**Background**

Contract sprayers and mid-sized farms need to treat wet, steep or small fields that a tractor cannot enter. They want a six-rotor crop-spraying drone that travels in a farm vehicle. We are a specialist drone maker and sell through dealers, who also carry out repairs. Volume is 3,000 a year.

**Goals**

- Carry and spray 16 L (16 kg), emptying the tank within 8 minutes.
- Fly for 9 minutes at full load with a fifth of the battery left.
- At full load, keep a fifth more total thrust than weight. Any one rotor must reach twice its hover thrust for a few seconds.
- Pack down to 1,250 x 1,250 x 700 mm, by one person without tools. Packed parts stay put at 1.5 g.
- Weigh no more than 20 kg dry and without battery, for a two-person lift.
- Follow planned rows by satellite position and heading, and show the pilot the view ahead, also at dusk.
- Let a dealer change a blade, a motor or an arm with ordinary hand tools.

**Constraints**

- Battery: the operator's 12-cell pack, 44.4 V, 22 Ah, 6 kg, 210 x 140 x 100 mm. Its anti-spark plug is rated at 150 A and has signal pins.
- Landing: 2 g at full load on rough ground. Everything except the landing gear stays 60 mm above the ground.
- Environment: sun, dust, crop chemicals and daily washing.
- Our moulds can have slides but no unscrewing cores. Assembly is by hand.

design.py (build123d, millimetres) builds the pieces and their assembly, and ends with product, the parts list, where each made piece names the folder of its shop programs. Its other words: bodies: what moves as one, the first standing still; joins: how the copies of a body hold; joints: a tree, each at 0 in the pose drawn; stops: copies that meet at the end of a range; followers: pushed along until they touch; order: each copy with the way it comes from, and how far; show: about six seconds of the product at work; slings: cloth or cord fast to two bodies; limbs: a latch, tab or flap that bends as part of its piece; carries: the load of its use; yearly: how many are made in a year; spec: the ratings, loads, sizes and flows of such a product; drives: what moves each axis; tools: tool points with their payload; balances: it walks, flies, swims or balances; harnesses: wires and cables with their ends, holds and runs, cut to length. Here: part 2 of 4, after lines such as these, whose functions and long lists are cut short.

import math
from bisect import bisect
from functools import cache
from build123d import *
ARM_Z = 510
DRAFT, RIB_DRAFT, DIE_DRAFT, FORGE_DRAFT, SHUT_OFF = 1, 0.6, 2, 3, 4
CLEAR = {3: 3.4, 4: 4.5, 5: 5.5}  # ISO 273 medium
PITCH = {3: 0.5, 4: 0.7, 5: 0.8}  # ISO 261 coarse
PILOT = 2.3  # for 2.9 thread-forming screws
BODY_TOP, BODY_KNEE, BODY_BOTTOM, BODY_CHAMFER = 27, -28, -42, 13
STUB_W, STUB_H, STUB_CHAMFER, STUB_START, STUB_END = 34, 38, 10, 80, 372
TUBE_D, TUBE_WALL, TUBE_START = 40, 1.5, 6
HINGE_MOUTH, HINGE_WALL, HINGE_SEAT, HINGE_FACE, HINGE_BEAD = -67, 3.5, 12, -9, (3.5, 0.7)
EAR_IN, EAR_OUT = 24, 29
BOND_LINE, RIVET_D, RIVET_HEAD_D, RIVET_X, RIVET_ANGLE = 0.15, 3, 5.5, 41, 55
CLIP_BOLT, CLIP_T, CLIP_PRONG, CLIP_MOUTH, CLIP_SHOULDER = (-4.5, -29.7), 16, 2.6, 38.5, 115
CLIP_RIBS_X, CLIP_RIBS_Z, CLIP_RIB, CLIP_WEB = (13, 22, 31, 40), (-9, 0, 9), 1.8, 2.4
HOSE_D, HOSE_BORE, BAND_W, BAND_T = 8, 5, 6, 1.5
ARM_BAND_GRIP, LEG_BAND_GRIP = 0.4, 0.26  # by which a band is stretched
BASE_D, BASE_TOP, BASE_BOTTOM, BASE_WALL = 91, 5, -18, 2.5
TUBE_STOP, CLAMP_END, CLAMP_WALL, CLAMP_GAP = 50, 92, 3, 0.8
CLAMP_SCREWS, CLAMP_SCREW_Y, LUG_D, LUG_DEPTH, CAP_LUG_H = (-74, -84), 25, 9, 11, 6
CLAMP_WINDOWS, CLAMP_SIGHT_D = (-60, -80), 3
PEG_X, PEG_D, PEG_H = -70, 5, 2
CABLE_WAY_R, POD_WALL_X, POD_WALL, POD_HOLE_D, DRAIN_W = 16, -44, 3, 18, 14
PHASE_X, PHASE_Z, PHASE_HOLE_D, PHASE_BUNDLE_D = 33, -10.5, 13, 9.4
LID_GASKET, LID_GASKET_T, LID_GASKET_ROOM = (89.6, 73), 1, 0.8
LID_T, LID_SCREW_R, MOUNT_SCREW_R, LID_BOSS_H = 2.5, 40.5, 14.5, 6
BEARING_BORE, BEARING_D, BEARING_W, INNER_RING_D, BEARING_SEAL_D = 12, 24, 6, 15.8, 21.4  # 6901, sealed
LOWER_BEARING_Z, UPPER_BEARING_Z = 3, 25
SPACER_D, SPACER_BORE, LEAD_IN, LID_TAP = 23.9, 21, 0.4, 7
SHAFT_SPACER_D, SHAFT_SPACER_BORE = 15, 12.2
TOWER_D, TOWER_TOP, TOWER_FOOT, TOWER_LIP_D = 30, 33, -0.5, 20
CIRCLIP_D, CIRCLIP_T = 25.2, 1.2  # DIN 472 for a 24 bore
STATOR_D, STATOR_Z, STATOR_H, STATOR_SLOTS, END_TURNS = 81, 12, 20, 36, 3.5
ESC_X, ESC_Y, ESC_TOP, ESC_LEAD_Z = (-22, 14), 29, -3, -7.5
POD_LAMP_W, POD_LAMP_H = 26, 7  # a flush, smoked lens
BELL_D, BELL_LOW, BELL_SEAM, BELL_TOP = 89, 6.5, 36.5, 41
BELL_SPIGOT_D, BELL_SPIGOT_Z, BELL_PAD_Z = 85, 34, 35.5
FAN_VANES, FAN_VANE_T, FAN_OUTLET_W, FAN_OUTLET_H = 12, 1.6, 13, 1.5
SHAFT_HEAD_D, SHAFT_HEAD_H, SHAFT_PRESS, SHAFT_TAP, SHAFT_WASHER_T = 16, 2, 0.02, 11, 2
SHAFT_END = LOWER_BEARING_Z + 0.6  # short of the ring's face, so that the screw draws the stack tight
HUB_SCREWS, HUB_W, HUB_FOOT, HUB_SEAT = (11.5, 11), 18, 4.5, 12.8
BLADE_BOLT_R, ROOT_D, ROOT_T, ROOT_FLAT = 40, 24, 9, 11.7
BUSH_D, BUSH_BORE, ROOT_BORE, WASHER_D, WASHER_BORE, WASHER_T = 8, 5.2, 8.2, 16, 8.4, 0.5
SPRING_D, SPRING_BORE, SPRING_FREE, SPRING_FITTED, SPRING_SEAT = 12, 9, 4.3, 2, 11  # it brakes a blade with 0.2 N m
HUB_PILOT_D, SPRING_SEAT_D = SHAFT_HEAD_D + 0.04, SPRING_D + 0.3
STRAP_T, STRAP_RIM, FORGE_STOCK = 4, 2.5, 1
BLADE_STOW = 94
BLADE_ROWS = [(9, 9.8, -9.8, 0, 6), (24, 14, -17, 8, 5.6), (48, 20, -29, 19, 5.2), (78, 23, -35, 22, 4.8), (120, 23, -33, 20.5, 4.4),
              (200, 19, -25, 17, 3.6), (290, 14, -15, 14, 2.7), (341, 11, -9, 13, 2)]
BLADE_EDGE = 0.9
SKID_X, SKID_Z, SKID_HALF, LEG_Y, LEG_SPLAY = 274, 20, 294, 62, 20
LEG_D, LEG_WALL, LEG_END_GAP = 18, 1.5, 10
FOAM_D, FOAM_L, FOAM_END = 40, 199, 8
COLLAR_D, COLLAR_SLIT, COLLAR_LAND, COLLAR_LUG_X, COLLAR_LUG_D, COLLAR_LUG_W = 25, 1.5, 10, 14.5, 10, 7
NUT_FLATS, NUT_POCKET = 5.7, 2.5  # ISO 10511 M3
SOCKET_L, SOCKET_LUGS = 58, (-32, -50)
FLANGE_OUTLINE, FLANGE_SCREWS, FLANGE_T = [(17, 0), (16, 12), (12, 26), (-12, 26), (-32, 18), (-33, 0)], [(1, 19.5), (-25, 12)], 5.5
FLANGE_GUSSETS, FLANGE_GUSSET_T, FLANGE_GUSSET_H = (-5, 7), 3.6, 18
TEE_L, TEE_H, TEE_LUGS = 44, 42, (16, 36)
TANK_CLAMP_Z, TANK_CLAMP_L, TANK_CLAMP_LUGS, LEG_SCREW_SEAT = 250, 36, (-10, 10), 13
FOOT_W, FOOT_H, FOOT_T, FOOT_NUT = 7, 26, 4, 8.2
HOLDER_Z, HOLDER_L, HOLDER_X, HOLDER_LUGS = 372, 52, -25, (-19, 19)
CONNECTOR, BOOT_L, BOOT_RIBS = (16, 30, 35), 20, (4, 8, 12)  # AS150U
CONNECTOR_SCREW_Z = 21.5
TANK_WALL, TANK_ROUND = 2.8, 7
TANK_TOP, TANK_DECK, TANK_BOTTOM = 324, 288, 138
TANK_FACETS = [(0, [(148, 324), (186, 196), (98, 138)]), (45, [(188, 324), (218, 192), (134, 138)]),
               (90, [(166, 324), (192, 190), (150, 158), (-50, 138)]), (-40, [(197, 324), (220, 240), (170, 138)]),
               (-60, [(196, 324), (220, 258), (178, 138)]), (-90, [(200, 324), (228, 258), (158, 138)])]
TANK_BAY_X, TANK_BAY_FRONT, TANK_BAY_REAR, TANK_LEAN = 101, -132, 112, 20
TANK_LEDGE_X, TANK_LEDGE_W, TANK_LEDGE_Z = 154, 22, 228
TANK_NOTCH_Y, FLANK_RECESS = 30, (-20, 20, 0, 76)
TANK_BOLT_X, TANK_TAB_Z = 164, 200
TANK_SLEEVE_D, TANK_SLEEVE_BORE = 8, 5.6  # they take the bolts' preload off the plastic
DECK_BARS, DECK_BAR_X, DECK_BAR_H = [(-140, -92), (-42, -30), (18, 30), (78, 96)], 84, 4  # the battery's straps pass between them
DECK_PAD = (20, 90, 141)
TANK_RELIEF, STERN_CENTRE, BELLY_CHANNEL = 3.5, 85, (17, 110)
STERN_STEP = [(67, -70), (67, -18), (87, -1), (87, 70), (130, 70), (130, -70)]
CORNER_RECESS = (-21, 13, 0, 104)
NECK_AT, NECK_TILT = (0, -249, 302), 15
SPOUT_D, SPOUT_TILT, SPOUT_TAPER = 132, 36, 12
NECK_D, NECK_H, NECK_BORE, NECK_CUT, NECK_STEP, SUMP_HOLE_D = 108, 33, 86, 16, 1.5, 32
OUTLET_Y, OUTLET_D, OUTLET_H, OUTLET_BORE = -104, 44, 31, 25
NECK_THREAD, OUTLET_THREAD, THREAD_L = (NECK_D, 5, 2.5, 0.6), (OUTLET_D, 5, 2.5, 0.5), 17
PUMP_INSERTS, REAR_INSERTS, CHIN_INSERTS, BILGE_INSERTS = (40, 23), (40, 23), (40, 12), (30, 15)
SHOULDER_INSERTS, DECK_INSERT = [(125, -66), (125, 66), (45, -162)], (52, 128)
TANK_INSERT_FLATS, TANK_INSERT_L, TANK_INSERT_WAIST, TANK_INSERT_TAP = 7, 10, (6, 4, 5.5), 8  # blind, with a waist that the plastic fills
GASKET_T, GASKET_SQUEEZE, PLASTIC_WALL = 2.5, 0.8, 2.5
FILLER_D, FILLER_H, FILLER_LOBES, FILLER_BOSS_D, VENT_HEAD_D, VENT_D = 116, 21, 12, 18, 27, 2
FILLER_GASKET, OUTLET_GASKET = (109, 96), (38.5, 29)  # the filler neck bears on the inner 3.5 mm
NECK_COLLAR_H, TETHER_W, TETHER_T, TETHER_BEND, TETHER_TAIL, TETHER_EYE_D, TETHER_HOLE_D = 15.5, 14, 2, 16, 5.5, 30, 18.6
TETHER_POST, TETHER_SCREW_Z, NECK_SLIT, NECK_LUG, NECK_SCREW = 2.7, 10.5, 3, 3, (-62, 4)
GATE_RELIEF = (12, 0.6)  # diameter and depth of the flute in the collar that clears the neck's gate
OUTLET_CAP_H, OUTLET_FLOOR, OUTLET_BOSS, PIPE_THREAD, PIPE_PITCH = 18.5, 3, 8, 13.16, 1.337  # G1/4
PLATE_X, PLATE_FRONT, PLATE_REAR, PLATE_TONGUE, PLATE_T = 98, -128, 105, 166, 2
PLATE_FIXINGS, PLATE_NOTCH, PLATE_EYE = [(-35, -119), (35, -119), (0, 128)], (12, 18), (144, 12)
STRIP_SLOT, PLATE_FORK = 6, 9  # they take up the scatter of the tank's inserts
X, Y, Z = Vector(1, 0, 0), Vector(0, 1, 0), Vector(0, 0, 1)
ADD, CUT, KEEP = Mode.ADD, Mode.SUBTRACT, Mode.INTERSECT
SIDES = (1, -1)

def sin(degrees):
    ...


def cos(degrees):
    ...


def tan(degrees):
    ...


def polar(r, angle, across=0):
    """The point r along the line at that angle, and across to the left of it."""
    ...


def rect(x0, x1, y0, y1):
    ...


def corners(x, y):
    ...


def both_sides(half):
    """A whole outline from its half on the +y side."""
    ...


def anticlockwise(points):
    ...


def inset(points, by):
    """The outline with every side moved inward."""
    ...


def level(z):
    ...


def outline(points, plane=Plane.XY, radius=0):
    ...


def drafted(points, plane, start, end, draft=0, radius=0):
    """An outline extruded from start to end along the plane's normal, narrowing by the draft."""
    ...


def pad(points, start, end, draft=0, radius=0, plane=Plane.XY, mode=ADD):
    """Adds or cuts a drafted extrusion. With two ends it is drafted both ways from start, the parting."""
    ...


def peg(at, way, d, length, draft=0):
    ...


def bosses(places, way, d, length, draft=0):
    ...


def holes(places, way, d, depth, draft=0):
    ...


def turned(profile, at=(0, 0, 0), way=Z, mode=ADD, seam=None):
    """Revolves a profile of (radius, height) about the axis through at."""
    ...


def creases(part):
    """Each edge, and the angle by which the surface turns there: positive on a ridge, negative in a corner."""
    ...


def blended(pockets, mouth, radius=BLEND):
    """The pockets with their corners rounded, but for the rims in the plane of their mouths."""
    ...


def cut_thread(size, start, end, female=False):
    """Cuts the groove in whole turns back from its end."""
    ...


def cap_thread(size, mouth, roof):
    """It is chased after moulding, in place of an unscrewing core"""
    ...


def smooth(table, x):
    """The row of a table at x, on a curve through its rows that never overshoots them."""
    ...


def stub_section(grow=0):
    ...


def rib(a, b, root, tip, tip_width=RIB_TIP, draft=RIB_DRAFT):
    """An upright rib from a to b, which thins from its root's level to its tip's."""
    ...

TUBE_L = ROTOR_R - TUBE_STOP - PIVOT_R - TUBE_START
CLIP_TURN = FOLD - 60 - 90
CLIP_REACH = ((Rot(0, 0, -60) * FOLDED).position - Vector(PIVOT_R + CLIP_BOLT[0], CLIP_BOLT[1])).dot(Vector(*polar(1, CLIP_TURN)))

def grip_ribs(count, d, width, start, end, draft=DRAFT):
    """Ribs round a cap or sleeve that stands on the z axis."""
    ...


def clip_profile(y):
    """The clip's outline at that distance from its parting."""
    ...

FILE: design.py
def make_arm_clip():
    """It lets the folded tube go at about 35 N, which is 2 g on the arm."""
    half = CLIP_T / 2
    heel = (HINGE_FACE - CLIP_BOLT[0]) / cos(CLIP_TURN)
    room = both_sides([(4.5, EAR_IN - 2.5), (15.5, EAR_IN - 2.5), (CLIP_REACH - 29, EAR_IN - 10.5), (CLIP_REACH - 15.5, 16.5), (CLIP_REACH - 20.5, 9), (CLIP_REACH - 22.3, 0)])
    ribs = [rect(x - CLIP_RIB / 2, x + CLIP_RIB / 2, -EAR_IN, EAR_IN) for x in CLIP_RIBS_X] + [rect(0, CLIP_REACH, z - CLIP_RIB / 2, z + CLIP_RIB / 2) for z in CLIP_RIBS_Z]
    with BuildPart() as pockets:
        pad(room, half, CLIP_WEB / 2, DRAFT, plane=Plane.XZ)
        for wall in ribs:
            pad(wall, 0, half + 1, DRAFT, plane=Plane.XZ, mode=CUT)
    cores = blended(pockets.solids(), Plane.XZ.offset(half))
    with BuildPart() as clip:
        loft([clip_profile(y) for y in (-half, 0, half)], ruled=True)
        for s in SIDES:
            split(bisect_by=Plane(X * heel, z_dir=(*polar(1, s * CLIP_TURN), 0)))
        add(cores + [core.mirror(Plane.XZ) for core in cores], mode=CUT)
        holes([(0, 0, -EAR_IN)], Z, CLEAR[4], 2 * EAR_IN)
    return clip.part


def hose_hooks(centres):
    """Sprung hooks for the hose, open away from the band's centre."""
    bosses([(*p, -BAND_W / 2) for p in centres], Z, HOSE_D + 2 * BAND_T, BAND_W)
    holes([(*p, -BAND_W / 2) for p in centres], Z, HOSE_D, BAND_W)
    for x, y in centres:
        pad([polar(math.hypot(x, y) + u, math.degrees(math.atan2(y, x)), v) for u, v in both_sides([(2, 2.8), (7, 4)])], -BAND_W, BAND_W, mode=CUT)


HOOK = BAND_T + HOSE_D / 2 + 0.3
LEG_HOOKS = [polar(LEG_D / 2 + HOOK, s * 90) for s in SIDES]


def make_stub_hose_clip():
    with BuildPart() as clip:
        pad(stub_section(BAND_T), -BAND_W / 2, BAND_W / 2, radius=2)
        hose_hooks([(0, -STUB_H / 2 - HOOK)])
        pad(stub_section(-ARM_BAND_GRIP / 2), -BAND_W, BAND_W, mode=CUT)
    return clip.part


def round_hose_clip(d, grip, hooks):
    with BuildPart() as clip:
        Cylinder(d / 2 + BAND_T, BAND_W)
        hose_hooks(hooks)
        Cylinder((d - grip) / 2, BAND_W, mode=CUT)
    return clip.part


def make_tube_hose_clip():
    return round_hose_clip(TUBE_D, ARM_BAND_GRIP, [(0, -TUBE_D / 2 - HOOK)])


def make_leg_hose_clip():
    return round_hose_clip(LEG_D, LEG_BAND_GRIP, LEG_HOOKS)


def ring(outside, bore, height, z=0):
    with BuildPart() as part:
        with BuildSketch(level(z)):
            Circle(outside / 2)
            Circle(bore / 2, mode=CUT)
        extrude(amount=height)
    return part.part


def make_arm_tube():
    """Its holes take the hinge's rivets and the motor base's peg, and so set the rotor upright"""
    with BuildPart() as tube:
        add(ring(TUBE_D, TUBE_D - 2 * TUBE_WALL, TUBE_L))
        for s in SIDES:
            holes([Z * (RIVET_X - TUBE_START)], (*polar(1, s * RIVET_ANGLE), 0), RIVET_D, TUBE_D)
        holes([Z * (TUBE_L + TUBE_STOP + PEG_X)], -Y, PEG_D, TUBE_D)
    return tube.part


LID_SCREWS = [polar(LID_SCREW_R, 45 + 90 * k) for k in range(4)]
MOUNT_SCREWS = [polar(MOUNT_SCREW_R, 45 + 90 * k) for k in range(4)]
CLAMP_HOLES = [(x, s * CLAMP_SCREW_Y) for x in CLAMP_SCREWS for s in SIDES]
SPACER_L = UPPER_BEARING_Z - LOWER_BEARING_Z - BEARING_W
DECK_UNDER = BASE_TOP - BASE_WALL
POD_WALL_FACE = Plane((POD_WALL_X + POD_WALL, 0, DECK_UNDER), z_dir=(1, 0, -tan(DRAFT)))
BUSH_L = SPRING_FITTED + ROOT_T + 2 * WASHER_T
BLADE_Z = BELL_TOP + SPRING_SEAT + SPRING_FITTED + WASHER_T + ROOT_T / 2
STRAP_Z = BLADE_Z + ROOT_T / 2 + WASHER_T


def clamp_lugs(start, end):
    for s in SIDES:
        pad(rect(CLAMP_SCREWS[1] - LUG_D / 2 + 0.3, CLAMP_SCREWS[0] + LUG_D / 2 - 0.3, s * 12, s * (CLAMP_SCREW_Y + 3)), start, end, DIE_DRAFT, LUG_D / 2 - 0.5)
    bosses([(*p, start) for p in CLAMP_HOLES], Z * (end - start), LUG_D, abs(end - start), DIE_DRAFT)


def cable_way():
    """The trough from the tube's end to the wall of the controller's room."""
    waist = BASE_BOTTOM + CABLE_WAY_R - 0.5
    with BuildPart() as way:
        with BuildSketch(Plane.YZ.offset(-TUBE_STOP)):
            with BuildLine():
                Polyline((CABLE_WAY_R, waist), (CABLE_WAY_R + 0.5, BASE_TOP + 1), (-CABLE_WAY_R - 0.5, BASE_TOP + 1), (-CABLE_WAY_R, waist))
                ThreePointArc((-CABLE_WAY_R, waist), (0, BASE_BOTTOM + 0.2), (CABLE_WAY_R, waist))
            make_face()
        extrude(amount=TUBE_STOP + POD_WALL_X + 1)
        split(bisect_by=POD_WALL_FACE.offset(-POD_WALL), keep=Keep.BOTTOM)
    return way.part


def drain_slot():
    return drafted(rect(POD_WALL_X - 4, POD_WALL_X - 0.5, -DRAIN_W / 2, DRAIN_W / 2), Plane.XY, BASE_BOTTOM + 3, -TUBE_D / 2 - CLAMP_WALL, SHUT_OFF, 1)


def motor_base_casting():
    r, lean = BASE_D / 2, tan(DIE_DRAFT)
    cradle = TUBE_D / 2 + CLAMP_WALL
    seat, tower = BEARING_D / 2, TOWER_D / 2
    lip = UPPER_BEARING_Z + BEARING_W
    with BuildPart() as room:
        bosses([(0, 0, DECK_UNDER)], -Z, BASE_D - 2 * BASE_WALL - 2, 30, -DIE_DRAFT)
        holes([(*p, DECK_UNDER) for p in LID_SCREWS], -Z, 9, DECK_UNDER - BASE_BOTTOM, DIE_DRAFT)
        for s in SIDES:
            pad(rect(*ESC_X, s * 22, s * 26), DECK_UNDER, ESC_TOP, 2 * DIE_DRAFT, mode=CUT)
        split(bisect_by=POD_WALL_FACE)
    with BuildPart() as base:
        bosses([(-CLAMP_END, 0, 0)], X, 2 * cradle, CLAMP_END - r + 10)
        split(bisect_by=Plane.XY, keep=Keep.BOTTOM)
        pad(both_sides([(-25, 37), (-44, 27), (-56, cradle + 2), (CLAMP_SCREWS[0], cradle + 2)]), 0, -5, DIE_DRAFT)
        clamp_lugs(0, -LUG_DEPTH)
        turned([(0, BASE_BOTTOM), (r + BASE_BOTTOM * lean, BASE_BOTTOM), (r, 0), (r - 0.2, BASE_TOP - 1), (r - 1.2, BASE_TOP), (0, BASE_TOP)])
        holes([(0, 0, BASE_BOTTOM)], -Z, BASE_D - 0.6, 10, -2 * DIE_DRAFT)
        add(room.part, mode=CUT)
        turned([(0, TOWER_FOOT), (tower + 0.5, TOWER_FOOT), (tower + 1, DECK_UNDER), (tower + 2.4, BASE_TOP), (tower + 2, STATOR_Z + 0.4),
                (tower + 0.9, STATOR_Z + 0.4), (tower + 0.3, TOWER_TOP), (0, TOWER_TOP)])
        turned([(0, TOWER_FOOT), (seat - 0.3, TOWER_FOOT), (seat - 1.2, lip - 0.4), (TOWER_LIP_D / 2 + 0.1, lip - 0.4), (TOWER_LIP_D / 2, TOWER_TOP), (0, TOWER_TOP)], mode=CUT)
        turned([(0, -CLAMP_END), (TUBE_D / 2 + 0.6, -CLAMP_END), (TUBE_D / 2, 0.6 - CLAMP_END), (TUBE_D / 2, -TUBE_STOP), (0, -TUBE_STOP)], way=X, mode=CUT, seam=Z)
        add(cable_way(), mode=CUT)
        turned([(0, -1), (PEG_D / 2, -1), (PEG_D / 2 - 0.08, PEG_H - 0.5), (PEG_D / 2 - 0.6, PEG_H), (0, PEG_H)], (PEG_X, 0, -TUBE_D / 2))
        add(drain_slot(), mode=CUT)
        holes([(POD_WALL_X - 0.4, 0, ESC_LEAD_Z)], X, POD_HOLE_D, POD_WALL + 0.4)
        holes([(PHASE_X, 0, BASE_TOP)], -Z, PHASE_HOLE_D, BASE_WALL, -DIE_DRAFT)
        pad(rect(r - 8, r + 1, -POD_LAMP_W / 2, POD_LAMP_W / 2), BASE_BOTTOM, BASE_BOTTOM + POD_LAMP_H, DIE_DRAFT, mode=CUT)
    return base.part


def make_motor_base():
    seat, tower = BEARING_D / 2, TOWER_D / 2
    with BuildPart() as base:
        add(motor_base_casting())
        turned([(0, TOWER_FOOT), (seat + LEAD_IN, TOWER_FOOT), (seat, TOWER_FOOT + LEAD_IN), (seat, UPPER_BEARING_Z + BEARING_W), (0, UPPER_BEARING_Z + BEARING_W)], mode=CUT)
        holes([(0, 0, LOWER_BEARING_Z)], -Z, CIRCLIP_D, CIRCLIP_T + 0.1)
        turned([(tower, STATOR_Z), (tower + 5, STATOR_Z), (tower + 5, TOWER_TOP), (tower - LEAD_IN, TOWER_TOP), (tower, TOWER_TOP - LEAD_IN)], mode=CUT)
        holes([(*p, 0) for p in CLAMP_HOLES], -Z, 4, LUG_DEPTH)
        for p in LID_SCREWS:
            tapped((*p, BASE_BOTTOM), Z, 3, LID_TAP)
    return base.part


def tapped(at, way, d, depth):
    """A blind thread with its tap drill, three pitches deeper, and the drill's point."""
    core, end = (d - PITCH[d]) / 2, depth + 3 * PITCH[d]
    turned([(0, 0), (d / 2, 0), (d / 2, depth), (core, depth), (core, end), (0, end + core / tan(59))], at, way, CUT)


def make_clamp_cap():
    r = TUBE_D / 2
    with BuildPart() as cap:
        turned([(0, -CLAMP_END), (r + CLAMP_WALL - 1, 0.7 - CLAMP_END), (r + CLAMP_WALL - 0.5, 1.5 - CLAMP_END), (r + CLAMP_WALL - 0.5, 0.5 - TUBE_STOP), (r + 0.5, 3 - TUBE_STOP), (0, 3.8 - TUBE_STOP)], way=X, seam=-Z)
        split(bisect_by=level(CLAMP_GAP))
        clamp_lugs(CLAMP_GAP, CAP_LUG_H)
        pad(rect(*CLAMP_SCREWS, CLAMP_SCREW_Y, CLAMP_SCREW_Y + LUG_D / 2 + 0.1), CLAMP_GAP, CAP_LUG_H / 2, DIE_DRAFT)  # the gate's land
        pad(rect(CLAMP_SCREWS[0], -TUBE_STOP, -r - CLAMP_WALL - 2, r + CLAMP_WALL + 2), CLAMP_GAP, CAP_LUG_H / 2, DIE_DRAFT, 2)
        turned([(0, -CLAMP_END), (r, -CLAMP_END), (r, 0.2 - TUBE_STOP), (0, 1.2 - TUBE_STOP)], way=X, mode=CUT, seam=-Z)
        for x in CLAMP_WINDOWS:
            pad(rect(x - 5, x + 5, -9, 9), r + CLAMP_WALL, r - 4, 2 * DIE_DRAFT, 3, mode=CUT)
        holes([(sum(CLAMP_WINDOWS) / 2, 0, r - 1)], Z, CLAMP_SIGHT_D, CLAMP_WALL + 1, -DIE_DRAFT)
        holes([(*p, 0) for p in CLAMP_HOLES], Z, CLEAR[4], CAP_LUG_H + 8, -DIE_DRAFT)
        holes([(*p, CAP_LUG_H) for p in CLAMP_HOLES], Z, 7.6, 10, -DIE_DRAFT)
    return cap.part


def make_pod_lamp():
    """The position light, on a tongue of the controller's board; its window leaves the phase joints open to the iron."""
    r, half = BASE_D / 2 + BASE_BOTTOM * tan(DIE_DRAFT), POD_LAMP_W / 2 - 0.15
    with BuildPart() as lamp:
        pad(rect(ESC_X[1], r, -half, half), BASE_BOTTOM, BASE_BOTTOM + POD_LAMP_H - 0.2, DIE_DRAFT)
        Cylinder(r, -2 * BASE_BOTTOM, mode=KEEP)
        holes([Z * (BASE_BOTTOM + 1.6)], Z, 2 * r - 9, POD_LAMP_H)
        pad(rect(ESC_X[1], r - 6, 2.5 - half, half - 2.5), BASE_BOTTOM, 0, mode=CUT)
    return lamp.part


def make_pod_lid():
    r = BASE_D / 2 - 0.7
    with BuildPart() as lid:
        turned([(0, 0), (r, 0), (r - 0.1, -1), (r - 1.5, -LID_T), (0, -LID_T)])
        turned([(MOUNT_SCREW_R - 1, -LID_T), (MOUNT_SCREW_R + 1, -LID_T), (MOUNT_SCREW_R + 0.8, -LID_T - LID_BOSS_H), (MOUNT_SCREW_R - 0.8, -LID_T - LID_BOSS_H)])
        bosses([(*p, -LID_T) for p in MOUNT_SCREWS], -Z, 7, LID_BOSS_H, DRAFT)
        add([rib(polar(MOUNT_SCREW_R, a), polar(r - 6, a), -LID_T, -LID_T - 2, 1.5) for a in range(0, 360, 90)])
        holes([(*p, -LID_T - LID_BOSS_H) for p in MOUNT_SCREWS], Z, PILOT, LID_BOSS_H + 1.3)
        holes([(*p, 0) for p in LID_SCREWS], -Z, CLEAR[3], LID_T)
    return lid.part


def make_lid_gasket():
    with BuildPart() as gasket:
        add(ring(*LID_GASKET, LID_GASKET_T))
        holes([(*p, 0) for p in LID_SCREWS], Z, CLEAR[3], LID_GASKET_T)
    return gasket.part


def bell_profile(stock=0):
    """Radius and height round the bell's section; with stock, as cast."""
    r, spigot, bore, nose = BELL_D / 2, BELL_SPIGOT_D / 2, BEARING_BORE / 2, UPPER_BEARING_Z + BEARING_W
    return [(bore - 2 * stock, BELL_TOP + stock), (r - 7 - 4 * stock, BELL_TOP + stock), (r - 0.7, BELL_TOP - 1.2), (r - 0.1, BELL_TOP - 1.7), (r, BELL_SEAM - stock), (spigot + 1.3 * stock, BELL_SEAM - stock),
            (spigot + stock, BELL_SPIGOT_Z + 0.4), (spigot - 0.4 + stock, BELL_SPIGOT_Z), (spigot - 1.8, BELL_SPIGOT_Z), (spigot - 2.2, BELL_SEAM + 1), (r - 8, BELL_TOP - 2.5),
            (22, BELL_TOP - 2.5), (20, BELL_PAD_Z), (9, BELL_PAD_Z), (7.7, nose - stock), (bore - stock, nose - stock)]


def fan_outlets():
    slot = rect(BELL_SPIGOT_D / 2 - 5, BELL_D / 2 + 1, -FAN_OUTLET_W / 2, FAN_OUTLET_W / 2)
    return [drafted([polar(r, 360 * (k + 0.5) / FAN_VANES, v) for r, v in slot], Plane.XY, BELL_SPIGOT_Z - 1, BELL_SEAM + FAN_OUTLET_H, 2 * DIE_DRAFT) for k in range(FAN_VANES)]


def bell_form(stock=0):
    """Its vanes draw air in under the magnet ring and through the stator, and throw it out at the seam."""
    with BuildPart() as bell:
        turned(bell_profile(stock))
        add([rib(polar(19, 360 * k / FAN_VANES), polar(BELL_SPIGOT_D / 2 - 1, 360 * k / FAN_VANES), BELL_TOP - 2, BELL_SEAM - 0.2, FAN_VANE_T, 2 * DIE_DRAFT) for k in range(FAN_VANES)])
        add(fan_outlets(), mode=CUT)
    return bell.part


def make_bell_cap():
    with BuildPart() as bell:
        add(bell_form())
        holes([(*p, BELL_TOP) for p in corners(*HUB_SCREWS)], -Z, 3, BELL_TOP - BELL_PAD_Z)
    return bell.part


def make_motor_shaft():
    """Its head and its screw clamp the bell on the bearings; the light press only centres it. The thrust preloads the bearings."""
    r, step, top = BEARING_BORE / 2, UPPER_BEARING_Z + BEARING_W, BELL_TOP + SHAFT_HEAD_H
    seat = r + SHAFT_PRESS / 2
    with BuildPart() as shaft:
        turned([(0, SHAFT_END), (r - LEAD_IN, SHAFT_END), (r, SHAFT_END + 2 * LEAD_IN), (r, step), (seat, step), (seat, BELL_TOP),
                (SHAFT_HEAD_D / 2, BELL_TOP), (SHAFT_HEAD_D / 2, top), (0, top)])
        tapped((0, 0, SHAFT_END), Z, 5, SHAFT_TAP)
    return shaft.part


def make_bearing_outer_ring():
    with BuildPart() as race:
        add(ring(BEARING_D, INNER_RING_D + 0.1, BEARING_W))
        for z, s in ((0, 1), (BEARING_W, -1)):
            holes([Z * z], Z * s, BEARING_SEAL_D, 0.3)
    return race.part


def make_bearing_spacer():
    return ring(SPACER_D, SPACER_BORE, SPACER_L)


def make_shaft_spacer():
    return ring(SHAFT_SPACER_D, SHAFT_SPACER_BORE, SPACER_L)


def make_blade_bush():
    """The bolt clamps it between hub and strap, and the blade turns on it."""
    return ring(BUSH_D, BUSH_BORE, BUSH_L)


def make_circlip():
    with BuildPart() as clip:
        add(ring(CIRCLIP_D, BEARING_D - 4, CIRCLIP_T))
        pad(rect(0, 20, -3, 3), 0, CIRCLIP_T, mode=CUT)
    return clip.part


def make_stator():
    top = STATOR_Z + STATOR_H
    with BuildPart() as stator:
        with BuildSketch(level(STATOR_Z)):
            Circle(STATOR_D / 2)
            Circle(TOWER_D / 2 + 0.02, mode=CUT)
            with PolarLocations(STATOR_D / 2, STATOR_SLOTS):
                Rectangle(2.4, 1.6, mode=CUT)
            with PolarLocations(23, 6):
                Circle(4.5, mode=CUT)
        extrude(amount=STATOR_H)
        for z, s in ((top, 1), (STATOR_Z, -1)):  # end turns of the winding
            turned([(29.5, z), (38.5, z), (37, z + END_TURNS * s), (31, z + END_TURNS * s)])
    return stator.part


def make_magnet_ring():
    r, bore, magnets = BELL_D / 2, BELL_SPIGOT_D / 2 + 0.02, STATOR_D / 2 + 0.4
    with BuildPart() as rotor:
        turned([(bore, BELL_LOW), (r - 0.4, BELL_LOW), (r, BELL_LOW + 0.4), (r, BELL_SEAM - 0.6), (r - 0.6, BELL_SEAM), (bore, BELL_SEAM),
                (bore, STATOR_Z + STATOR_H), (magnets, STATOR_Z + STATOR_H), (magnets, STATOR_Z), (bore, STATOR_Z)])
    return rotor.part


def hub_forging():
    half, top = HUB_W / 2, STRAP_Z - BELL_TOP - 1
    stop = BLADE_BOLT_R - (ROOT_D / 2 + (half - 1) * sin(BLADE_STOW - 90)) / cos(BLADE_STOW - 90)
    with BuildPart() as ridge:
        pad(corners(2.4, BLADE_BOLT_R - 5), 0, HUB_SEAT - 2, FORGE_DRAFT)
        for s in SIDES:  # the blades' seats, and posts that stop the stowed blades
            pad(rect(0.5 - half, half - 0.5, s * (stop - 6), s * (BLADE_BOLT_R + half - 0.5)), 0, HUB_SEAT, FORGE_DRAFT, half - 1)
            extrude(outline(rect(0.2 - half, half - 0.2, s * (stop - 7), s * (stop + 0.6)), radius=2.5), top, taper=FORGE_DRAFT)
    with BuildPart() as hub:
        with BuildSketch(level(-FORGE_STOCK)) as foot:
            SlotCenterToCenter(2 * BLADE_BOLT_R, HUB_W + 1, rotation=90)
            with GridLocations(0, 2 * HUB_SCREWS[1], 1, 2):
                SlotCenterToCenter(2 * HUB_SCREWS[0], 10)
            Circle(SHAFT_HEAD_D / 2 + 4)
            fillet([v for v in foot.vertices() if HUB_SCREWS[1] < abs(v.Y) < stop and abs(v.X) < HUB_SCREWS[0] - 1], 1.5)
        extrude(amount=HUB_FOOT + FORGE_STOCK, taper=FORGE_DRAFT)
        add(ridge.part)
    return hub.part


def make_propeller_hub():
    """Its foot is faced and its pilot bored in one set-up, so that the propeller runs true on the shaft's head."""
    with BuildPart() as hub:
        add(hub_forging())
        split(bisect_by=Plane.XY)
        pilot = HUB_PILOT_D / 2
        turned([(0, 0), (pilot + LEAD_IN, 0), (pilot, LEAD_IN), (pilot, SHAFT_HEAD_H + 0.2), (0, SHAFT_HEAD_H + 0.2)], mode=CUT)
        holes([(*p, 0) for p in corners(*HUB_SCREWS)], Z, CLEAR[3], HUB_FOOT)
        holes([(0, s * BLADE_BOLT_R, SPRING_SEAT) for s in SIDES], Z, SPRING_SEAT_D, HUB_SEAT - SPRING_SEAT)
        holes([(0, s * BLADE_BOLT_R, 0) for s in SIDES], Z, 5, SPRING_SEAT)
    return hub.part


def strap_forging():
    half = HUB_W / 2
    with BuildPart() as strap:
        pad(corners(half + 1, BLADE_BOLT_R + half + 1), -FORGE_STOCK, STRAP_RIM, FORGE_DRAFT, half + 0.5)
        fillet(strap.edges().group_by(Axis.Z)[-1], 1)
        pad(corners(half - 1, BLADE_BOLT_R + half - 1), STRAP_RIM, STRAP_T, 45, half - 1.5)
    return strap.part


def make_propeller_strap():
    with BuildPart() as strap:
        add(strap_forging())
        split(bisect_by=Plane.XY)
        holes([(0, s * BLADE_BOLT_R, 0) for s in SIDES], Z, BUSH_BORE, STRAP_T)
    return strap.part


def blade_stations():
    first, last = BLADE_ROWS[0][0], BLADE_ROWS[-1][0]
    return [smooth(BLADE_ROWS, first + (last - first) * (k / 13) ** 1.4) for k in range(14)]


def blade_edges(row):
    """y and z of the leading and of the trailing edge."""
    x, lead, trail, angle, thick = row
    return [(y, (y - (lead + trail) / 3) * tan(angle) - thick / 4) for y in (lead, trail)]


def blade_section(row):
    (y0, z0), (y1, z1) = blade_edges(row)
    fullness = [(0, 0), (0.08, 0.62), (0.3, 1), (0.65, 0.7), (1, 0)]
    upper, lower = ([(y0 + (y1 - y0) * u, z0 + (z1 - z0) * u + s * (BLADE_EDGE / 2 + share * (row[4] - BLADE_EDGE) * f)) for u, f in fullness] for s, share in ((1, 0.8), (-1, 0.2)))
    with BuildSketch(Plane.YZ.offset(row[0])) as section:
        with BuildLine():
            for side in (upper, lower):
                add(Edge.make_spline([Vector(*p) for p in side], parameters=[u ** 0.7 for u, f in fullness]))
            Line(upper[0], lower[0])
            Line(upper[-1], lower[-1])
        make_face()
    return section.sketch


@cache
def make_blade_ccw():
    r = ROOT_D / 2
    with BuildPart() as blade:
        with BuildSketch():
            with BuildLine():
                Polyline((0, r), (7, r), (11.5, r - 4), (11.5, 4 - r), (7, -r), (0, -r))
                ThreePointArc((0, -r), (-r, 0), (0, r))
            make_face()
            split(bisect_by=Plane.YZ.offset(-ROOT_FLAT))
        extrude(amount=ROOT_T / 2, taper=DRAFT)
        mirror(about=Plane.XY)
        loft([blade_section(row) for row in blade_stations()])
        for s in SIDES:  # cored round the bolt
            holes([(*polar(8, a + 22.5), s * ROOT_T / 2) for a in range(0, 360, 45)], -Z * s, 3.8, 2.8, 2 * DRAFT)
        holes([(0, 0, -ROOT_T)], Z, ROOT_BORE, 2 * ROOT_T)
    return blade.part


def make_blade_cw():
    with BuildPart() as blade:
        mirror(make_blade_ccw(), about=Plane.XZ)
    return blade.part


def leg_length(z):
    """The distance up a leg from the skid's axis to that height."""
    return (z - SKID_Z) / cos(LEG_SPLAY)


LEG_L = leg_length(ARM_Z + BODY_BOTTOM) - 2 * LEG_END_GAP
LEG_UP = Vector(sin(LEG_SPLAY), 0, cos(LEG_SPLAY))  # the vertical, as a piece on a leg sees it
LEG_LEVEL = Plane((0, 0, 0), Y.cross(LEG_UP), LEG_UP)
LEG_SCREW_Z = leg_length(TANK_CLAMP_Z) - LEG_END_GAP


def make_leg():
    with BuildPart() as leg:
        add(ring(LEG_D, LEG_D - 2 * LEG_WALL, LEG_L))
        holes([Z * LEG_SCREW_Z], X, PILOT, LEG_D)
    return leg.part


def make_skid():
    return ring(LEG_D, LEG_D - 2 * LEG_WALL, 2 * (SKID_HALF - FOAM_END), FOAM_END - SKID_HALF)


def make_skid_sleeve():
    with BuildPart() as sleeve:
        bosses([(0, 0, 0)], Z, FOAM_D, FOAM_L)
        fillet(sleeve.edges().filter_by(GeomType.CIRCLE), 4)
        holes([(0, 0, 0)], Z, LEG_D - 0.6, FOAM_L - FOAM_END)
    return sleeve.part


def hexagon(flats):
    return [polar(flats / 2 / cos(30), a) for a in range(0, 360, 60)]


def collar_lugs(levels):
    for z in levels:
        pad(rect(3, COLLAR_LUG_X + COLLAR_LUG_D / 2, z - COLLAR_LUG_D / 2, z + COLLAR_LUG_D / 2), 0, (COLLAR_LUG_W, -COLLAR_LUG_W), DRAFT, COLLAR_LUG_D / 2 - 0.5, Plane.XZ)
        pad([(COLLAR_LUG_X + u, z + v) for v, u in hexagon(NUT_FLATS)], -COLLAR_LUG_W, NUT_POCKET - COLLAR_LUG_W, plane=Plane.XZ, mode=CUT)
    holes([(COLLAR_LUG_X, -COLLAR_LUG_W, z) for z in levels], Y, CLEAR[3], 2 * COLLAR_LUG_W)


def collar_core(seat, mouth, d=LEG_D, web=0, sides=(1,)):
    """The bore of a collar, straight at its seat and drafted toward its mouth, with a slit that begins after the web."""
    s = math.copysign(1, mouth - seat)
    land = seat + s * COLLAR_LAND
    wide = d / 2 + abs(mouth - land) * tan(RIB_DRAFT)
    with BuildPart() as core:
        turned([(0, seat), (d / 2, seat), (d / 2, land), (wide, mouth - s * 0.6), (LEG_D / 2 + 0.8, mouth), (0, mouth)], seam=X)
        for side in sides:
            pad(rect(0, side * (COLLAR_LUG_X + COLLAR_LUG_D), -COLLAR_SLIT / 2, COLLAR_SLIT / 2), seat + s * web, mouth, -RIB_DRAFT)
    return core.part


def socket_core():
    return collar_core(-LEG_END_GAP, -SOCKET_L, LEG_D - 1, 6)


def flange_core():
    """It leaves a ledge for the leg's end."""
    return [peg((0, 0, 3 - LEG_END_GAP), Z, LEG_D - 1, 20, -DRAFT), peg((0, 0, -LEG_END_GAP), Z, LEG_D - 4, 4, -DRAFT)]


FLANGE_HOLES = [LEG_LEVEL.from_local_coords(p) for p in both_sides(FLANGE_SCREWS)]


def gusset_section(x, y, depth):
    half = FLANGE_GUSSET_T / 2 - abs(y) * tan(RIB_DRAFT)
    return outline(rect(x - half, x + half, -FLANGE_T - depth, -1), Plane(Y * y, LEG_LEVEL.x_dir, -Y))


def leg_socket_moulding():
    reach = FLANGE_OUTLINE[2][1] - 0.5
    with BuildPart() as flange:
        pad(both_sides(FLANGE_OUTLINE), 0, -FLANGE_T, radius=4, plane=LEG_LEVEL)
        for s in SIDES:
            split(bisect_by=Plane(-LEG_UP * FLANGE_T, z_dir=LEG_UP + Y * s * tan(RIB_DRAFT)))
    with BuildPart() as socket:
        bosses([(0, 0, -SOCKET_L)], Z, COLLAR_D - 0.4, SOCKET_L + 10)
        pad([(-10, 0), (-28, 8), (-10, -34)], 0, (1.7, -1.7), DRAFT, plane=Plane.XZ)
        for x in FLANGE_GUSSETS:
            loft([gusset_section(x, y, depth) for y, depth in ((-reach, -1), (0, FLANGE_GUSSET_H), (reach, -1))], ruled=True)
        split(bisect_by=LEG_LEVEL, keep=Keep.BOTTOM)
        add(flange.part)
        collar_lugs(SOCKET_LUGS)
        add(socket_core(), mode=CUT)
        add(flange_core(), mode=CUT)
    return socket.part

def make_leg_socket():
    r = LEG_D / 2
    with BuildPart() as socket:
        add(leg_socket_moulding())
        turned([(0, -SOCKET_L), (r, -SOCKET_L), (r, -LEG_END_GAP), (0, r / tan(59) - LEG_END_GAP)], mode=CUT, seam=X)
        holes(FLANGE_HOLES, -LEG_UP, CLEAR[4], FLANGE_T)
    return socket.part


def tee_core():
    return collar_core(LEG_END_GAP, TEE_H, LEG_D - 0.8, -3, SIDES)


def skid_tee_moulding():
    """The skid lies along x. One slit runs up from it through the leg's socket, so the four screws close both bores."""
    with BuildPart() as tee:
        collar_lugs(TEE_LUGS)
        pad(rect(3, COLLAR_LUG_X + COLLAR_LUG_D / 2 - 0.3, 0, TEE_LUGS[0] - 2), 0, (4, -4), DRAFT, plane=Plane.XZ)
        mirror(about=Plane.YZ)
        bosses([(-TEE_L / 2, 0, 0)], X, COLLAR_D + 0.6, TEE_L)
        bosses([(0, 0, 0)], Z, COLLAR_D, TEE_H)
        holes([(-TEE_L / 2, 0, 0)], X, LEG_D, TEE_L)
        add(tee_core(), mode=CUT)
        for s in SIDES:
            holes([(x * COLLAR_LUG_X, s * COLLAR_LUG_W, z) for x in SIDES for z in TEE_LUGS], Y * s, 6.6, 10, -DRAFT)
    return tee.part


def make_skid_tee():
    r = LEG_D / 2
    with BuildPart() as tee:
        add(skid_tee_moulding())
        turned([(0, LEG_END_GAP - r / tan(59)), (r, LEG_END_GAP), (r, TEE_H), (0, TEE_H)], mode=CUT, seam=X)
    return tee.part


CLAMP_FOOT = LEG_LEVEL.from_local_coords((TANK_BOLT_X - SKID_X + (TANK_CLAMP_Z - SKID_Z) * tan(LEG_SPLAY), 0, TANK_LEDGE_Z - TANK_CLAMP_Z))


def make_tank_clamp():
    foot = Plane(CLAMP_FOOT, LEG_LEVEL.x_dir, -Y)
    collar = (-CLAMP_FOOT.X - COLLAR_D / 2) / cos(LEG_SPLAY)
    with BuildPart() as clamp:
        pad([(-FOOT_W, 0), (collar + 3.5, 0), (collar + 3.5 - FOOT_H * tan(LEG_SPLAY), FOOT_H), (-FOOT_W, FOOT_H)], 0, (FOOT_W, -FOOT_W), DRAFT, 2, foot)
        for s in SIDES:
            pad(rect(-FOOT_NUT / 2, FOOT_NUT / 2, FOOT_T, FOOT_H - 10), 0, s * FOOT_W, plane=foot, mode=CUT)
            pad(rect(-FOOT_NUT / 2, collar, FOOT_H - 7.5, FOOT_H - 2.5), 0, s * FOOT_W, -DRAFT, plane=foot, mode=CUT)
            pad(rect(FOOT_W - 0.5, collar + 2, 2.5, FOOT_H - 10), 0, s * FOOT_W, -DRAFT, plane=foot, mode=CUT)
        Cylinder(COLLAR_D / 2, TANK_CLAMP_L)
        collar_lugs(TANK_CLAMP_LUGS)
        bosses([(0, 0, 0)], X, 7, LEG_SCREW_SEAT)
        holes([(0, 0, 0)], X, CLEAR[3], LEG_SCREW_SEAT)
        add([collar_core(0, s * TANK_CLAMP_L / 2) for s in SIDES], mode=CUT)
        holes([CLAMP_FOOT], LEG_UP, CLEAR[5], FOOT_T)
    return clamp.part


def holder_windows(to):
    return [drafted(rect(y - 3, y + 3, -13, 13), Plane.YZ, HOLDER_X - CONNECTOR[0], to, radius=2.5) for y in (-6, 6)]


def make_connector_holder():
    w, length, h = CONNECTOR
    window = rect(HOLDER_X - w / 2, HOLDER_X + w / 2, -h / 2, h / 2)
    screws = [(HOLDER_X, 0, s * CONNECTOR_SCREW_Z) for s in SIDES]
    with BuildPart() as holder:
        Cylinder(COLLAR_D / 2, HOLDER_L)
        pad(inset(window, -3), 0, (14, -14), DRAFT, 4, Plane.XZ)
        pad(rect(HOLDER_X + w / 2, -LEG_D / 2, -h / 2, h / 2), 0, (2, -2), DRAFT, plane=Plane.XZ)
        collar_lugs(HOLDER_LUGS)
        add([collar_core(0, s * HOLDER_L / 2) for s in SIDES], mode=CUT)
        for s in SIDES:
            bosses(screws, Y * s, 7, 14, DRAFT)
            holes(screws, Y * s, PILOT - 0.1, 14, -RIB_DRAFT)
        pad(inset(window, -0.1), 0, (14, -14), -RIB_DRAFT, 3, Plane.XZ, CUT)
        add(holder_windows(HOLDER_X), mode=CUT)
    return holder.part


def make_main_connector():
    w, length, h = CONNECTOR
    with BuildPart() as plug:
        pad(corners(w / 2, h / 2), -14, length - 16, radius=3, plane=Plane.XZ)
        pad(corners(w / 2 + 1.5, h / 2 + 1.5), -16, -14, radius=4, plane=Plane.XZ)
        pad(corners(3.5, CONNECTOR_SCREW_Z + 3.5), -16, -14, radius=3, plane=Plane.XZ)
        holes([(0, 0, s * CONNECTOR_SCREW_Z) for s in SIDES], Y, CLEAR[3], 16)
        pad(corners(w / 2 - 1.5, h / 2 - 1.5), -16, 0, radius=3, plane=Plane.XZ, mode=CUT)
        bosses([(0, 0, s * 9) for s in SIDES], Y, 7, 13)
    return plug.part


def make_connector_boot():
    w, length, h = CONNECTOR
    with BuildPart() as boot:
        pad(corners(w / 2, h / 2), length - 16, length - 16 + BOOT_L, 8, 5, Plane.XZ)
        for y in BOOT_RIBS:
            pad(inset(corners(w / 2, h / 2), y * tan(8) - 0.5), length - 16 + y, length - 16 + y + 1.5, radius=4, plane=Plane.XZ)
    return boot.part


NECK = Plane(NECK_AT, X, (0, -sin(NECK_TILT), cos(NECK_TILT)))


def facet(angle, upper, lower):
    """The plane through two levels of one side of the tank; its normal points out."""
    return Plane((*polar(upper[0], angle), upper[1]), z_dir=(*polar(upper[1] - lower[1], angle), lower[0] - upper[0]))


def side_plane(angle, levels, down=0):
    """The plane of a facet, that far down from its upper level: x runs level, y down the facet and z out."""
    plane, across = facet(angle, *levels), Vector(*polar(1, angle - 90))
    return Plane(plane.origin + plane.z_dir.cross(across) * down, across, plane.z_dir)


STERN, CHIN, BELLY = (side_plane(90, TANK_FACETS[2][1][k:k + 2], down) for k, down in enumerate((STERN_CENTRE, 26, 70)))  # the belly is the pump's face
BILGES = [side_plane(angle, TANK_FACETS[0][1][1:], 65) for angle in (0, 180)]
PLATE_Z = TANK_DECK + DECK_BAR_H


def leg_recess(points, floor):
    with BuildPart() as recess:
        pad(points, floor, TANK_TOP + 20, -8)
        chamfer([edge for edge in recess.edges() if edge.center().Z < TANK_TOP], 6)
    return recess.part


@cache
def tank_facets(by):
    """The tank with sharp edges, every face moved inward."""
    with BuildPart() as spout:
        axis = Vector(0, sin(SPOUT_TILT), -cos(SPOUT_TILT))
        bosses([NECK.origin + Y * 4 - axis * 40], axis, SPOUT_D + 80 * tan(SPOUT_TAPER) - 2 * by, 260, SPOUT_TAPER)
    with BuildPart() as tank:
        pad(corners(200, 250), TANK_BOTTOM + by, TANK_TOP - by)
        for angle, levels in TANK_FACETS:
            for way in {angle % 360, (180 - angle) % 360}:
                for upper, lower in zip(levels, levels[1:]):
                    split(bisect_by=facet(way, upper, lower).offset(-by), keep=Keep.BOTTOM)
        bay = [(x, y) for y, x in both_sides([(TANK_BAY_FRONT, TANK_BAY_X), (TANK_BAY_REAR, TANK_BAY_X), (TANK_BAY_REAR, 220), (220, 220)])]
        pad(inset(bay, -by * tan(45 - TANK_LEAN / 2)), TANK_DECK - by, TANK_TOP - by, -TANK_LEAN, mode=CUT)
        for x, y in corners(TANK_LEDGE_X, LEG_Y):
            add(leg_recess(inset(rect(x, 1.6 * x, y - TANK_LEDGE_W, y + TANK_LEDGE_W), -by * tan(41)), TANK_LEDGE_Z - by), mode=CUT)
        pad(inset(corners(220, TANK_NOTCH_Y), -by * tan(45 - TANK_LEAN / 2)), TANK_DECK + 12 - by, TANK_TOP - by, -TANK_LEAN, mode=CUT)
        for points in [rect(-DECK_BAR_X, DECK_BAR_X, *span) for span in DECK_BARS] + [rect(-DECK_PAD[0], *DECK_PAD)]:
            pad(inset(points, by * tan(22.5)), PLATE_Z - by, TANK_DECK - by - 1, -45)
        recesses = [(rect(-BELLY_CHANNEL[0], BELLY_CHANNEL[0], -90, BELLY_CHANNEL[1]), BELLY)] + [(rect(*FLANK_RECESS), side_plane(way, TANK_FACETS[0][1][:2])) for way in (0, 180)]
        for s in SIDES:
            recesses += [([(s * x, y) for x, y in points], plane)
                         for points, plane in ((STERN_STEP, STERN), (rect(*CORNER_RECESS), side_plane(90 + 45 * s, TANK_FACETS[1][1][:2])))]
        for points, plane in recesses:
            pad(inset(points, -by * tan(22.5)), -TANK_RELIEF - by, 1 - by, -45, plane=plane, mode=CUT)
        add(spout.part)
        split(bisect_by=NECK.offset(-by), keep=Keep.BOTTOM)
        split(bisect_by=level(TANK_BOTTOM + by))
    return tank.part


TANK_BOLTS = corners(TANK_BOLT_X, LEG_Y)
OUTLET_SEAT = Plane((0, OUTLET_Y, TANK_BOTTOM), X, -Z)
FILLER_MOUTH, OUTLET_MOUTH = NECK.offset(NECK_H), OUTLET_SEAT.offset(OUTLET_H)


def tank_inserts():
    """The place of each M4 insert, with z outward from its mouth: pump and battery plate, then the spare ones."""
    faces = [(BELLY, PUMP_INSERTS), (STERN, REAR_INSERTS), (CHIN, CHIN_INSERTS), *((plane, BILGE_INSERTS) for plane in BILGES)]
    sides = [plane.location * Pos(*p) for plane, spacing in faces for p in corners(*spacing)]
    tops = [(*p, TANK_TOP) for p in SHOULDER_INSERTS] + [(*DECK_INSERT, TANK_DECK)]
    return sides[:4] + [Pos(*p, PLATE_Z) for p in PLATE_FIXINGS] + [Pos(s * x, y, z) for x, y, z in tops for s in SIDES] + sides[4:]


def tank_form(wall=0):
    """The tank as a solid, or with a wall the room in it."""
    with BuildPart() as tank:
        add(tank_facets(TANK_ROUND))
        offset(amount=TANK_ROUND - wall, kind=Kind.ARC)
        add([tab_pocket(x, y, wall) for x, y in TANK_BOLTS], mode=CUT)
        fillet([edge for edge, turn in creases(tank.part) if abs(turn) > 8 and abs(edge.center().X) > TANK_LEDGE_X - 16 and edge.center().Z < TANK_TAB_Z + 5], 1.2 if wall else 2)
        for seat, d in ((NECK, NECK_D), (OUTLET_SEAT, OUTLET_D)):  # the steps that locate the necks
            bosses([seat.offset(-wall - 1).origin], seat.z_dir, d - 2 * TANK_WALL - wall, NECK_STEP + 1, 10 * wall)
        r, low, high = TANK_SLEEVE_D / 2 + 0.2 + wall, TANK_TAB_Z + wall, TANK_LEDGE_Z - wall
        flare = 1.2 if wall else 0.3
        for p in TANK_BOLTS:
            turned([(0, low), (r + flare, low), (r, low + flare), (r, high - flare), (r + flare, high), (0, high)], (*p, 0), mode=CUT)
        add([place * insert_pocket(wall) for place in tank_inserts()], mode=CUT)
    return tank.part


def tab_pocket(x, y, wall):
    with BuildPart() as pocket:
        pad(inset(rect(x - math.copysign(12, x), 1.3 * x, y - 14, y + 14), -wall), TANK_TAB_Z + wall, TANK_BOTTOM, -3 * DRAFT, 8 + wall)
        fillet(pocket.edges().group_by(Axis.Z)[-1], 1.5 + wall)
    return pocket.part


@cache
def insert_pocket(wall):
    """The outside of a tank insert, or with a wall the plastic over it."""
    waist, start, end = TANK_INSERT_WAIST
    with BuildPart() as pocket:
        if wall:
            r, tip = TANK_INSERT_FLATS / 2 + 0.4 + wall, -TANK_INSERT_L - wall
            turned([(0, 0.5 - wall), (r + 2.4, 0.5 - wall), (r + 0.4, -wall - 0.7), (r, -wall - 1.5), (r, tip + 3.4), (r - 0.5, tip + 1.7), (r - 1.3, tip + 0.8), (r - 2.6, tip), (0, tip)])
        else:
            pad(hexagon(TANK_INSERT_FLATS), 0, -start)
            pad(hexagon(TANK_INSERT_FLATS), -end, -TANK_INSERT_L)
            bosses([(0, 0, -start)], -Z, waist, end - start)
    return pocket.part


def make_tank_insert():
    with BuildPart() as part:
        add(insert_pocket(0))
        holes([(0, 0, 0)], -Z, 4, TANK_INSERT_TAP)
    return part.part


def make_tank_sleeve():
    return ring(TANK_SLEEVE_D, TANK_SLEEVE_BORE, TANK_LEDGE_Z - TANK_TAB_Z)


def make_tank():
    with BuildPart() as tank:
        add(tank_form())
        add(tank_form(TANK_WALL), mode=CUT)
        holes([NECK.origin - Z * NECK_CUT], Z, NECK_BORE, 2 * NECK_CUT)
        holes([OUTLET_SEAT.offset(NECK_STEP).origin], Z, SUMP_HOLE_D, 2 * TANK_WALL)
    return tank.part


def tank_neck(size, h, bore):
    """z = 0 on its rim. It is moulded apart and spin-welded on, in place of a split ring in the tank's mould"""
    d, pitch, depth, play = size
    r, foot = d / 2, d / 2 + 0.15
    inside = r - depth - TANK_WALL
    with BuildPart() as neck:
        turned([(0, -THREAD_L - 1), (r, -THREAD_L - 1), (r, -depth / 2), (r - depth + 0.3, 0), (0, 0)], seam=X + 2 * Y)
        cut_thread(size, -THREAD_L - 1 - pitch / 2, 0.6 * pitch)
        turned([(0, 1 - THREAD_L), (r - depth - 1, 1 - THREAD_L), (foot, -THREAD_L), (foot, -h), (0, -h)])
        turned([(0, 0), (bore / 2, 0), (bore / 2, -TANK_WALL), (inside, -TANK_WALL), (inside + 0.3, -THREAD_L - 1), (foot - TANK_WALL - 0.2, -THREAD_L - 4),
                (foot - TANK_WALL, -h), (0, -h)], mode=CUT)
    return neck.part


def make_filler_neck():
    return tank_neck(NECK_THREAD, NECK_H, NECK_BORE)


def make_outlet_neck():
    return tank_neck(OUTLET_THREAD, OUTLET_H, OUTLET_BORE)


GASKET_ROOM = GASKET_T - GASKET_SQUEEZE
FILLER_TOP, OUTLET_TOP = GASKET_ROOM + PLASTIC_WALL + 1, GASKET_ROOM + OUTLET_BOSS
VENT_SEAT = FILLER_TOP + TETHER_T + 0.3
OUTLET_LEDGE = GASKET_ROOM - 0.3  # round the gasket


def cap_bore(size, mouth):
    """The moulded bore that a cap's thread is cut in, with its lead-in."""
    d, pitch, depth, play = size
    holes([Z * mouth], Z, d - 2 * (depth - play) + 0.2, GASKET_ROOM - mouth, RIB_DRAFT)
    holes([Z * mouth], Z, d + 2 * play + 0.2, depth + 0.5, 45)


def filler_cap_moulding():
    r, mouth = FILLER_D / 2 - 1, FILLER_TOP - FILLER_H
    with BuildPart() as cap:
        turned([(0, mouth), (r, mouth), (r - 0.4, FILLER_TOP - 2), (r - 2.4, FILLER_TOP), (0, FILLER_TOP)])
        add([drafted([polar(u, 360 * (k + 0.5) / FILLER_LOBES, v) for u, v in both_sides([(FILLER_D / 2, 5), (r - 1.9, 10)])], Plane.XY, mouth, FILLER_TOP - 3, DRAFT)
             for k in range(FILLER_LOBES)])
        cap_bore(NECK_THREAD, mouth)
        bosses([Z * VENT_SEAT], -Z, FILLER_BOSS_D, OUTLET_BOSS)
        holes([Z * VENT_SEAT], -Z, PIPE_THREAD - 2, OUTLET_BOSS, -DRAFT)
        with BuildSketch(level(FILLER_TOP)) as panels:
            Circle(r - 11)
            Circle(TETHER_EYE_D / 2 + 4, mode=CUT)
            with PolarLocations(r / 2, 3, -90):
                Rectangle(r, TETHER_W + 4, mode=CUT)
            fillet(panels.vertices(), 3)
        extrude(amount=-1.2, mode=CUT)
    return cap.part


def make_filler_cap():
    with BuildPart() as cap:
        add(filler_cap_moulding())
        holes([Z * VENT_SEAT], -Z, PIPE_THREAD, OUTLET_BOSS)
        cap_thread(NECK_THREAD, FILLER_TOP - FILLER_H, GASKET_ROOM)
    return cap.part


def make_vent_valve():
    """Its membrane lets air in and out, and no liquid; the tether's eye turns freely under its head."""
    with BuildPart() as valve:
        bosses([(0, 0, 0)], Z, VENT_HEAD_D, 2.5, 10)
        bosses([(0, 0, 0)], -Z, PIPE_THREAD, OUTLET_BOSS - 1)
        holes([Z * 2.5], -Z, VENT_D, 2 * OUTLET_BOSS)
    return valve.part


NECK_COLLAR_BORE = NECK_D + 0.3
TETHER_REACH = FILLER_D / 2 + 12
TETHER_DROP = NECK_H + FILLER_TOP - TETHER_SCREW_Z
NECK_LUG_X, NECK_NUT_X = TETHER_POST + NECK_SLIT + NECK_LUG, NUT_POCKET - TETHER_POST


def neck_gate_relief():
    d, depth = GATE_RELIEF
    return peg((0, (NECK_COLLAR_BORE - d) / 2 + depth, NECK_COLLAR_H), -Z, d, NECK_COLLAR_H, -RIB_DRAFT)


def neck_window(side):
    return drafted(rect(-12, 12, 4.5, 9), Plane.YZ, side * NECK_D / 3, side * NECK_D, radius=2)


def neck_nut_pocket(start):
    y, z = NECK_SCREW
    return drafted([(y + u, z + v) for u, v in hexagon(NUT_FLATS)], Plane.YZ, start, NECK_NUT_X)


def neck_slit_mouth():
    """Tapered chamfers where the slit meets the bore."""
    x, y = TETHER_POST + NECK_SLIT / 2, -NECK_COLLAR_BORE / 2
    return drafted([(x + u, y + v) for u, v in (polar(NECK_SLIT / 2 + 0.5, a) for a in range(0, 360, 90))], Plane.XY, 0, NECK_COLLAR_H, -SHUT_OFF)


def make_neck_collar():
    """A slit band, drawn tight on the neck by a screw through its lug and the tether's post."""
    bore, h = NECK_COLLAR_BORE / 2, NECK_COLLAR_H
    with BuildPart() as collar:
        bosses([(0, 0, 0)], Z, 2 * (bore + PLASTIC_WALL) + 0.4, h, DRAFT)
        pad(rect(-TETHER_POST, TETHER_POST, 1 - TETHER_REACH, 0), 0, h, RIB_DRAFT)
        pad(rect(NECK_LUG_X - NECK_LUG, NECK_LUG_X, NECK_SCREW[0] - 3.5, 0), 0, h, RIB_DRAFT)
        holes([Z * h], -Z, 2 * bore, h, -RIB_DRAFT)
        pad(rect(TETHER_POST, TETHER_POST + NECK_SLIT, -TETHER_REACH, 0), 0, h, -RIB_DRAFT, mode=CUT)
        add([neck_slit_mouth(), neck_gate_relief(), *(neck_window(s) for s in SIDES)], mode=CUT)
        pad(rect(-9, 9, -TETHER_REACH, 3 - TETHER_REACH), 0, h, RIB_DRAFT, 1)
        holes([(0, -TETHER_REACH, TETHER_SCREW_Z)], Y, PILOT, 10)
        holes([(-NECK_LUG_X, *NECK_SCREW)], X, CLEAR[3], 2 * NECK_LUG_X)
        add(neck_nut_pocket(-NECK_LUG_X), mode=CUT)
    return collar.part


def make_cap_tether():
    """z = 0 on the cap's top face."""
    knee = TETHER_BEND - TETHER_REACH
    with BuildPart() as tether:
        with BuildSketch(Plane.YZ):
            with Locations((knee, -TETHER_BEND)):
                Circle(TETHER_BEND + TETHER_T)
                Circle(TETHER_BEND, mode=CUT)
                Rectangle(30, 30, align=(Align.MAX, Align.MIN), mode=KEEP)
            Polygon(*rect(knee, 0, 0, TETHER_T), align=None)
            Polygon(*rect(-TETHER_REACH - TETHER_T, -TETHER_REACH, -TETHER_DROP - TETHER_TAIL, -TETHER_BEND), align=None)
        extrude(amount=TETHER_W / 2, both=True)
        bosses([(0, 0, 0)], Z, TETHER_EYE_D, TETHER_T)
        holes([(0, 0, 0)], Z, TETHER_HOLE_D, TETHER_T)
        holes([(0, -TETHER_REACH, -TETHER_DROP)], -Y, CLEAR[3], TETHER_T)
    return tether.part


def make_filler_gasket():
    return ring(*FILLER_GASKET, GASKET_T)


def make_outlet_gasket():
    return ring(*OUTLET_GASKET, GASKET_T)


def outlet_cap_moulding():
    r, mouth, top = OUTLET_D / 2 + 3.2, GASKET_ROOM - OUTLET_CAP_H, GASKET_ROOM + OUTLET_FLOOR
    with BuildPart() as cap:
        turned([(0, mouth), (r, mouth), (r - 0.4, top - 1), (r - 1.4, top), (0, top)])
        grip_ribs(12, OUTLET_D + 8, 3, mouth, GASKET_ROOM)
        cap_bore(OUTLET_THREAD, mouth)
        bosses([Z * top], Z, PIPE_THREAD + 7, OUTLET_TOP - top, DRAFT)
        holes([Z * OUTLET_TOP], -Z, PIPE_THREAD - 2, OUTLET_BOSS, -DRAFT)
    return cap.part


def make_outlet_cap():
    with BuildPart() as cap:
        add(outlet_cap_moulding())
        holes([Z * OUTLET_TOP], -Z, PIPE_THREAD, OUTLET_BOSS)
        cap_thread(OUTLET_THREAD, GASKET_ROOM - OUTLET_CAP_H, OUTLET_LEDGE)
    return cap.part


def make_strainer():
    """A push fit in the outlet neck keeps it there while the cap is off."""
    r, flange = OUTLET_BORE / 2, GASKET_ROOM
    with BuildPart() as strainer:
        turned([(r - 2, 0), (r + 1.5, 0), (r + 1.5, flange), (r + 0.04, flange), (r + 0.04, flange + TANK_WALL), (r - 2, 36), (0, 36), (0, 35), (r - 3, 35)])
        for way in (Plane.XZ, Plane.YZ):
            pad(rect(-3, 3, 7, 32), -r, r, plane=way, mode=CUT)
    return strainer.part


def make_battery_plate():
    side, step, fork = PLATE_X - PLATE_NOTCH[0], PLATE_FRONT + PLATE_NOTCH[1], PLATE_FORK / 2
    half = [(PLATE_FRONT, side), (step, side), (step, PLATE_X), (PLATE_REAR, PLATE_X), (PLATE_REAR + 4, 42), (PLATE_TONGUE, 21)]
    with BuildPart() as plate:
        with BuildSketch():
            add(outline([(x, y) for y, x in both_sides(half)], radius=5))
            with Locations(*[(x, y) for x in (-90, -78, -66, 0, 66, 78, 90) for y in (-72, -12, 48)]):
                SlotOverall(30, 3.5, rotation=90, mode=CUT)
            for s in SIDES:
                with Locations(*[(s * 33, y) for y in range(-88, 57, 16)]):
                    SlotOverall(44, 5, rotation=s * 35, mode=CUT)
            with Locations(*PLATE_FIXINGS[:2]):  # forks with lead-ins, round the strip's spacers
                Circle(fork, mode=CUT)
                Polygon(*anticlockwise([(x, y) for y, x in both_sides([(0, fork), (-4, fork), (-12, fork + 4)])]), align=None, mode=CUT)
            with Locations(PLATE_FIXINGS[2]):
                Circle(CLEAR[4] / 2, mode=CUT)
            with Locations((0, PLATE_EYE[0])):
                Circle(PLATE_EYE[1], 180, align=None, mode=CUT)
        extrude(amount=PLATE_T)
    return plate.part
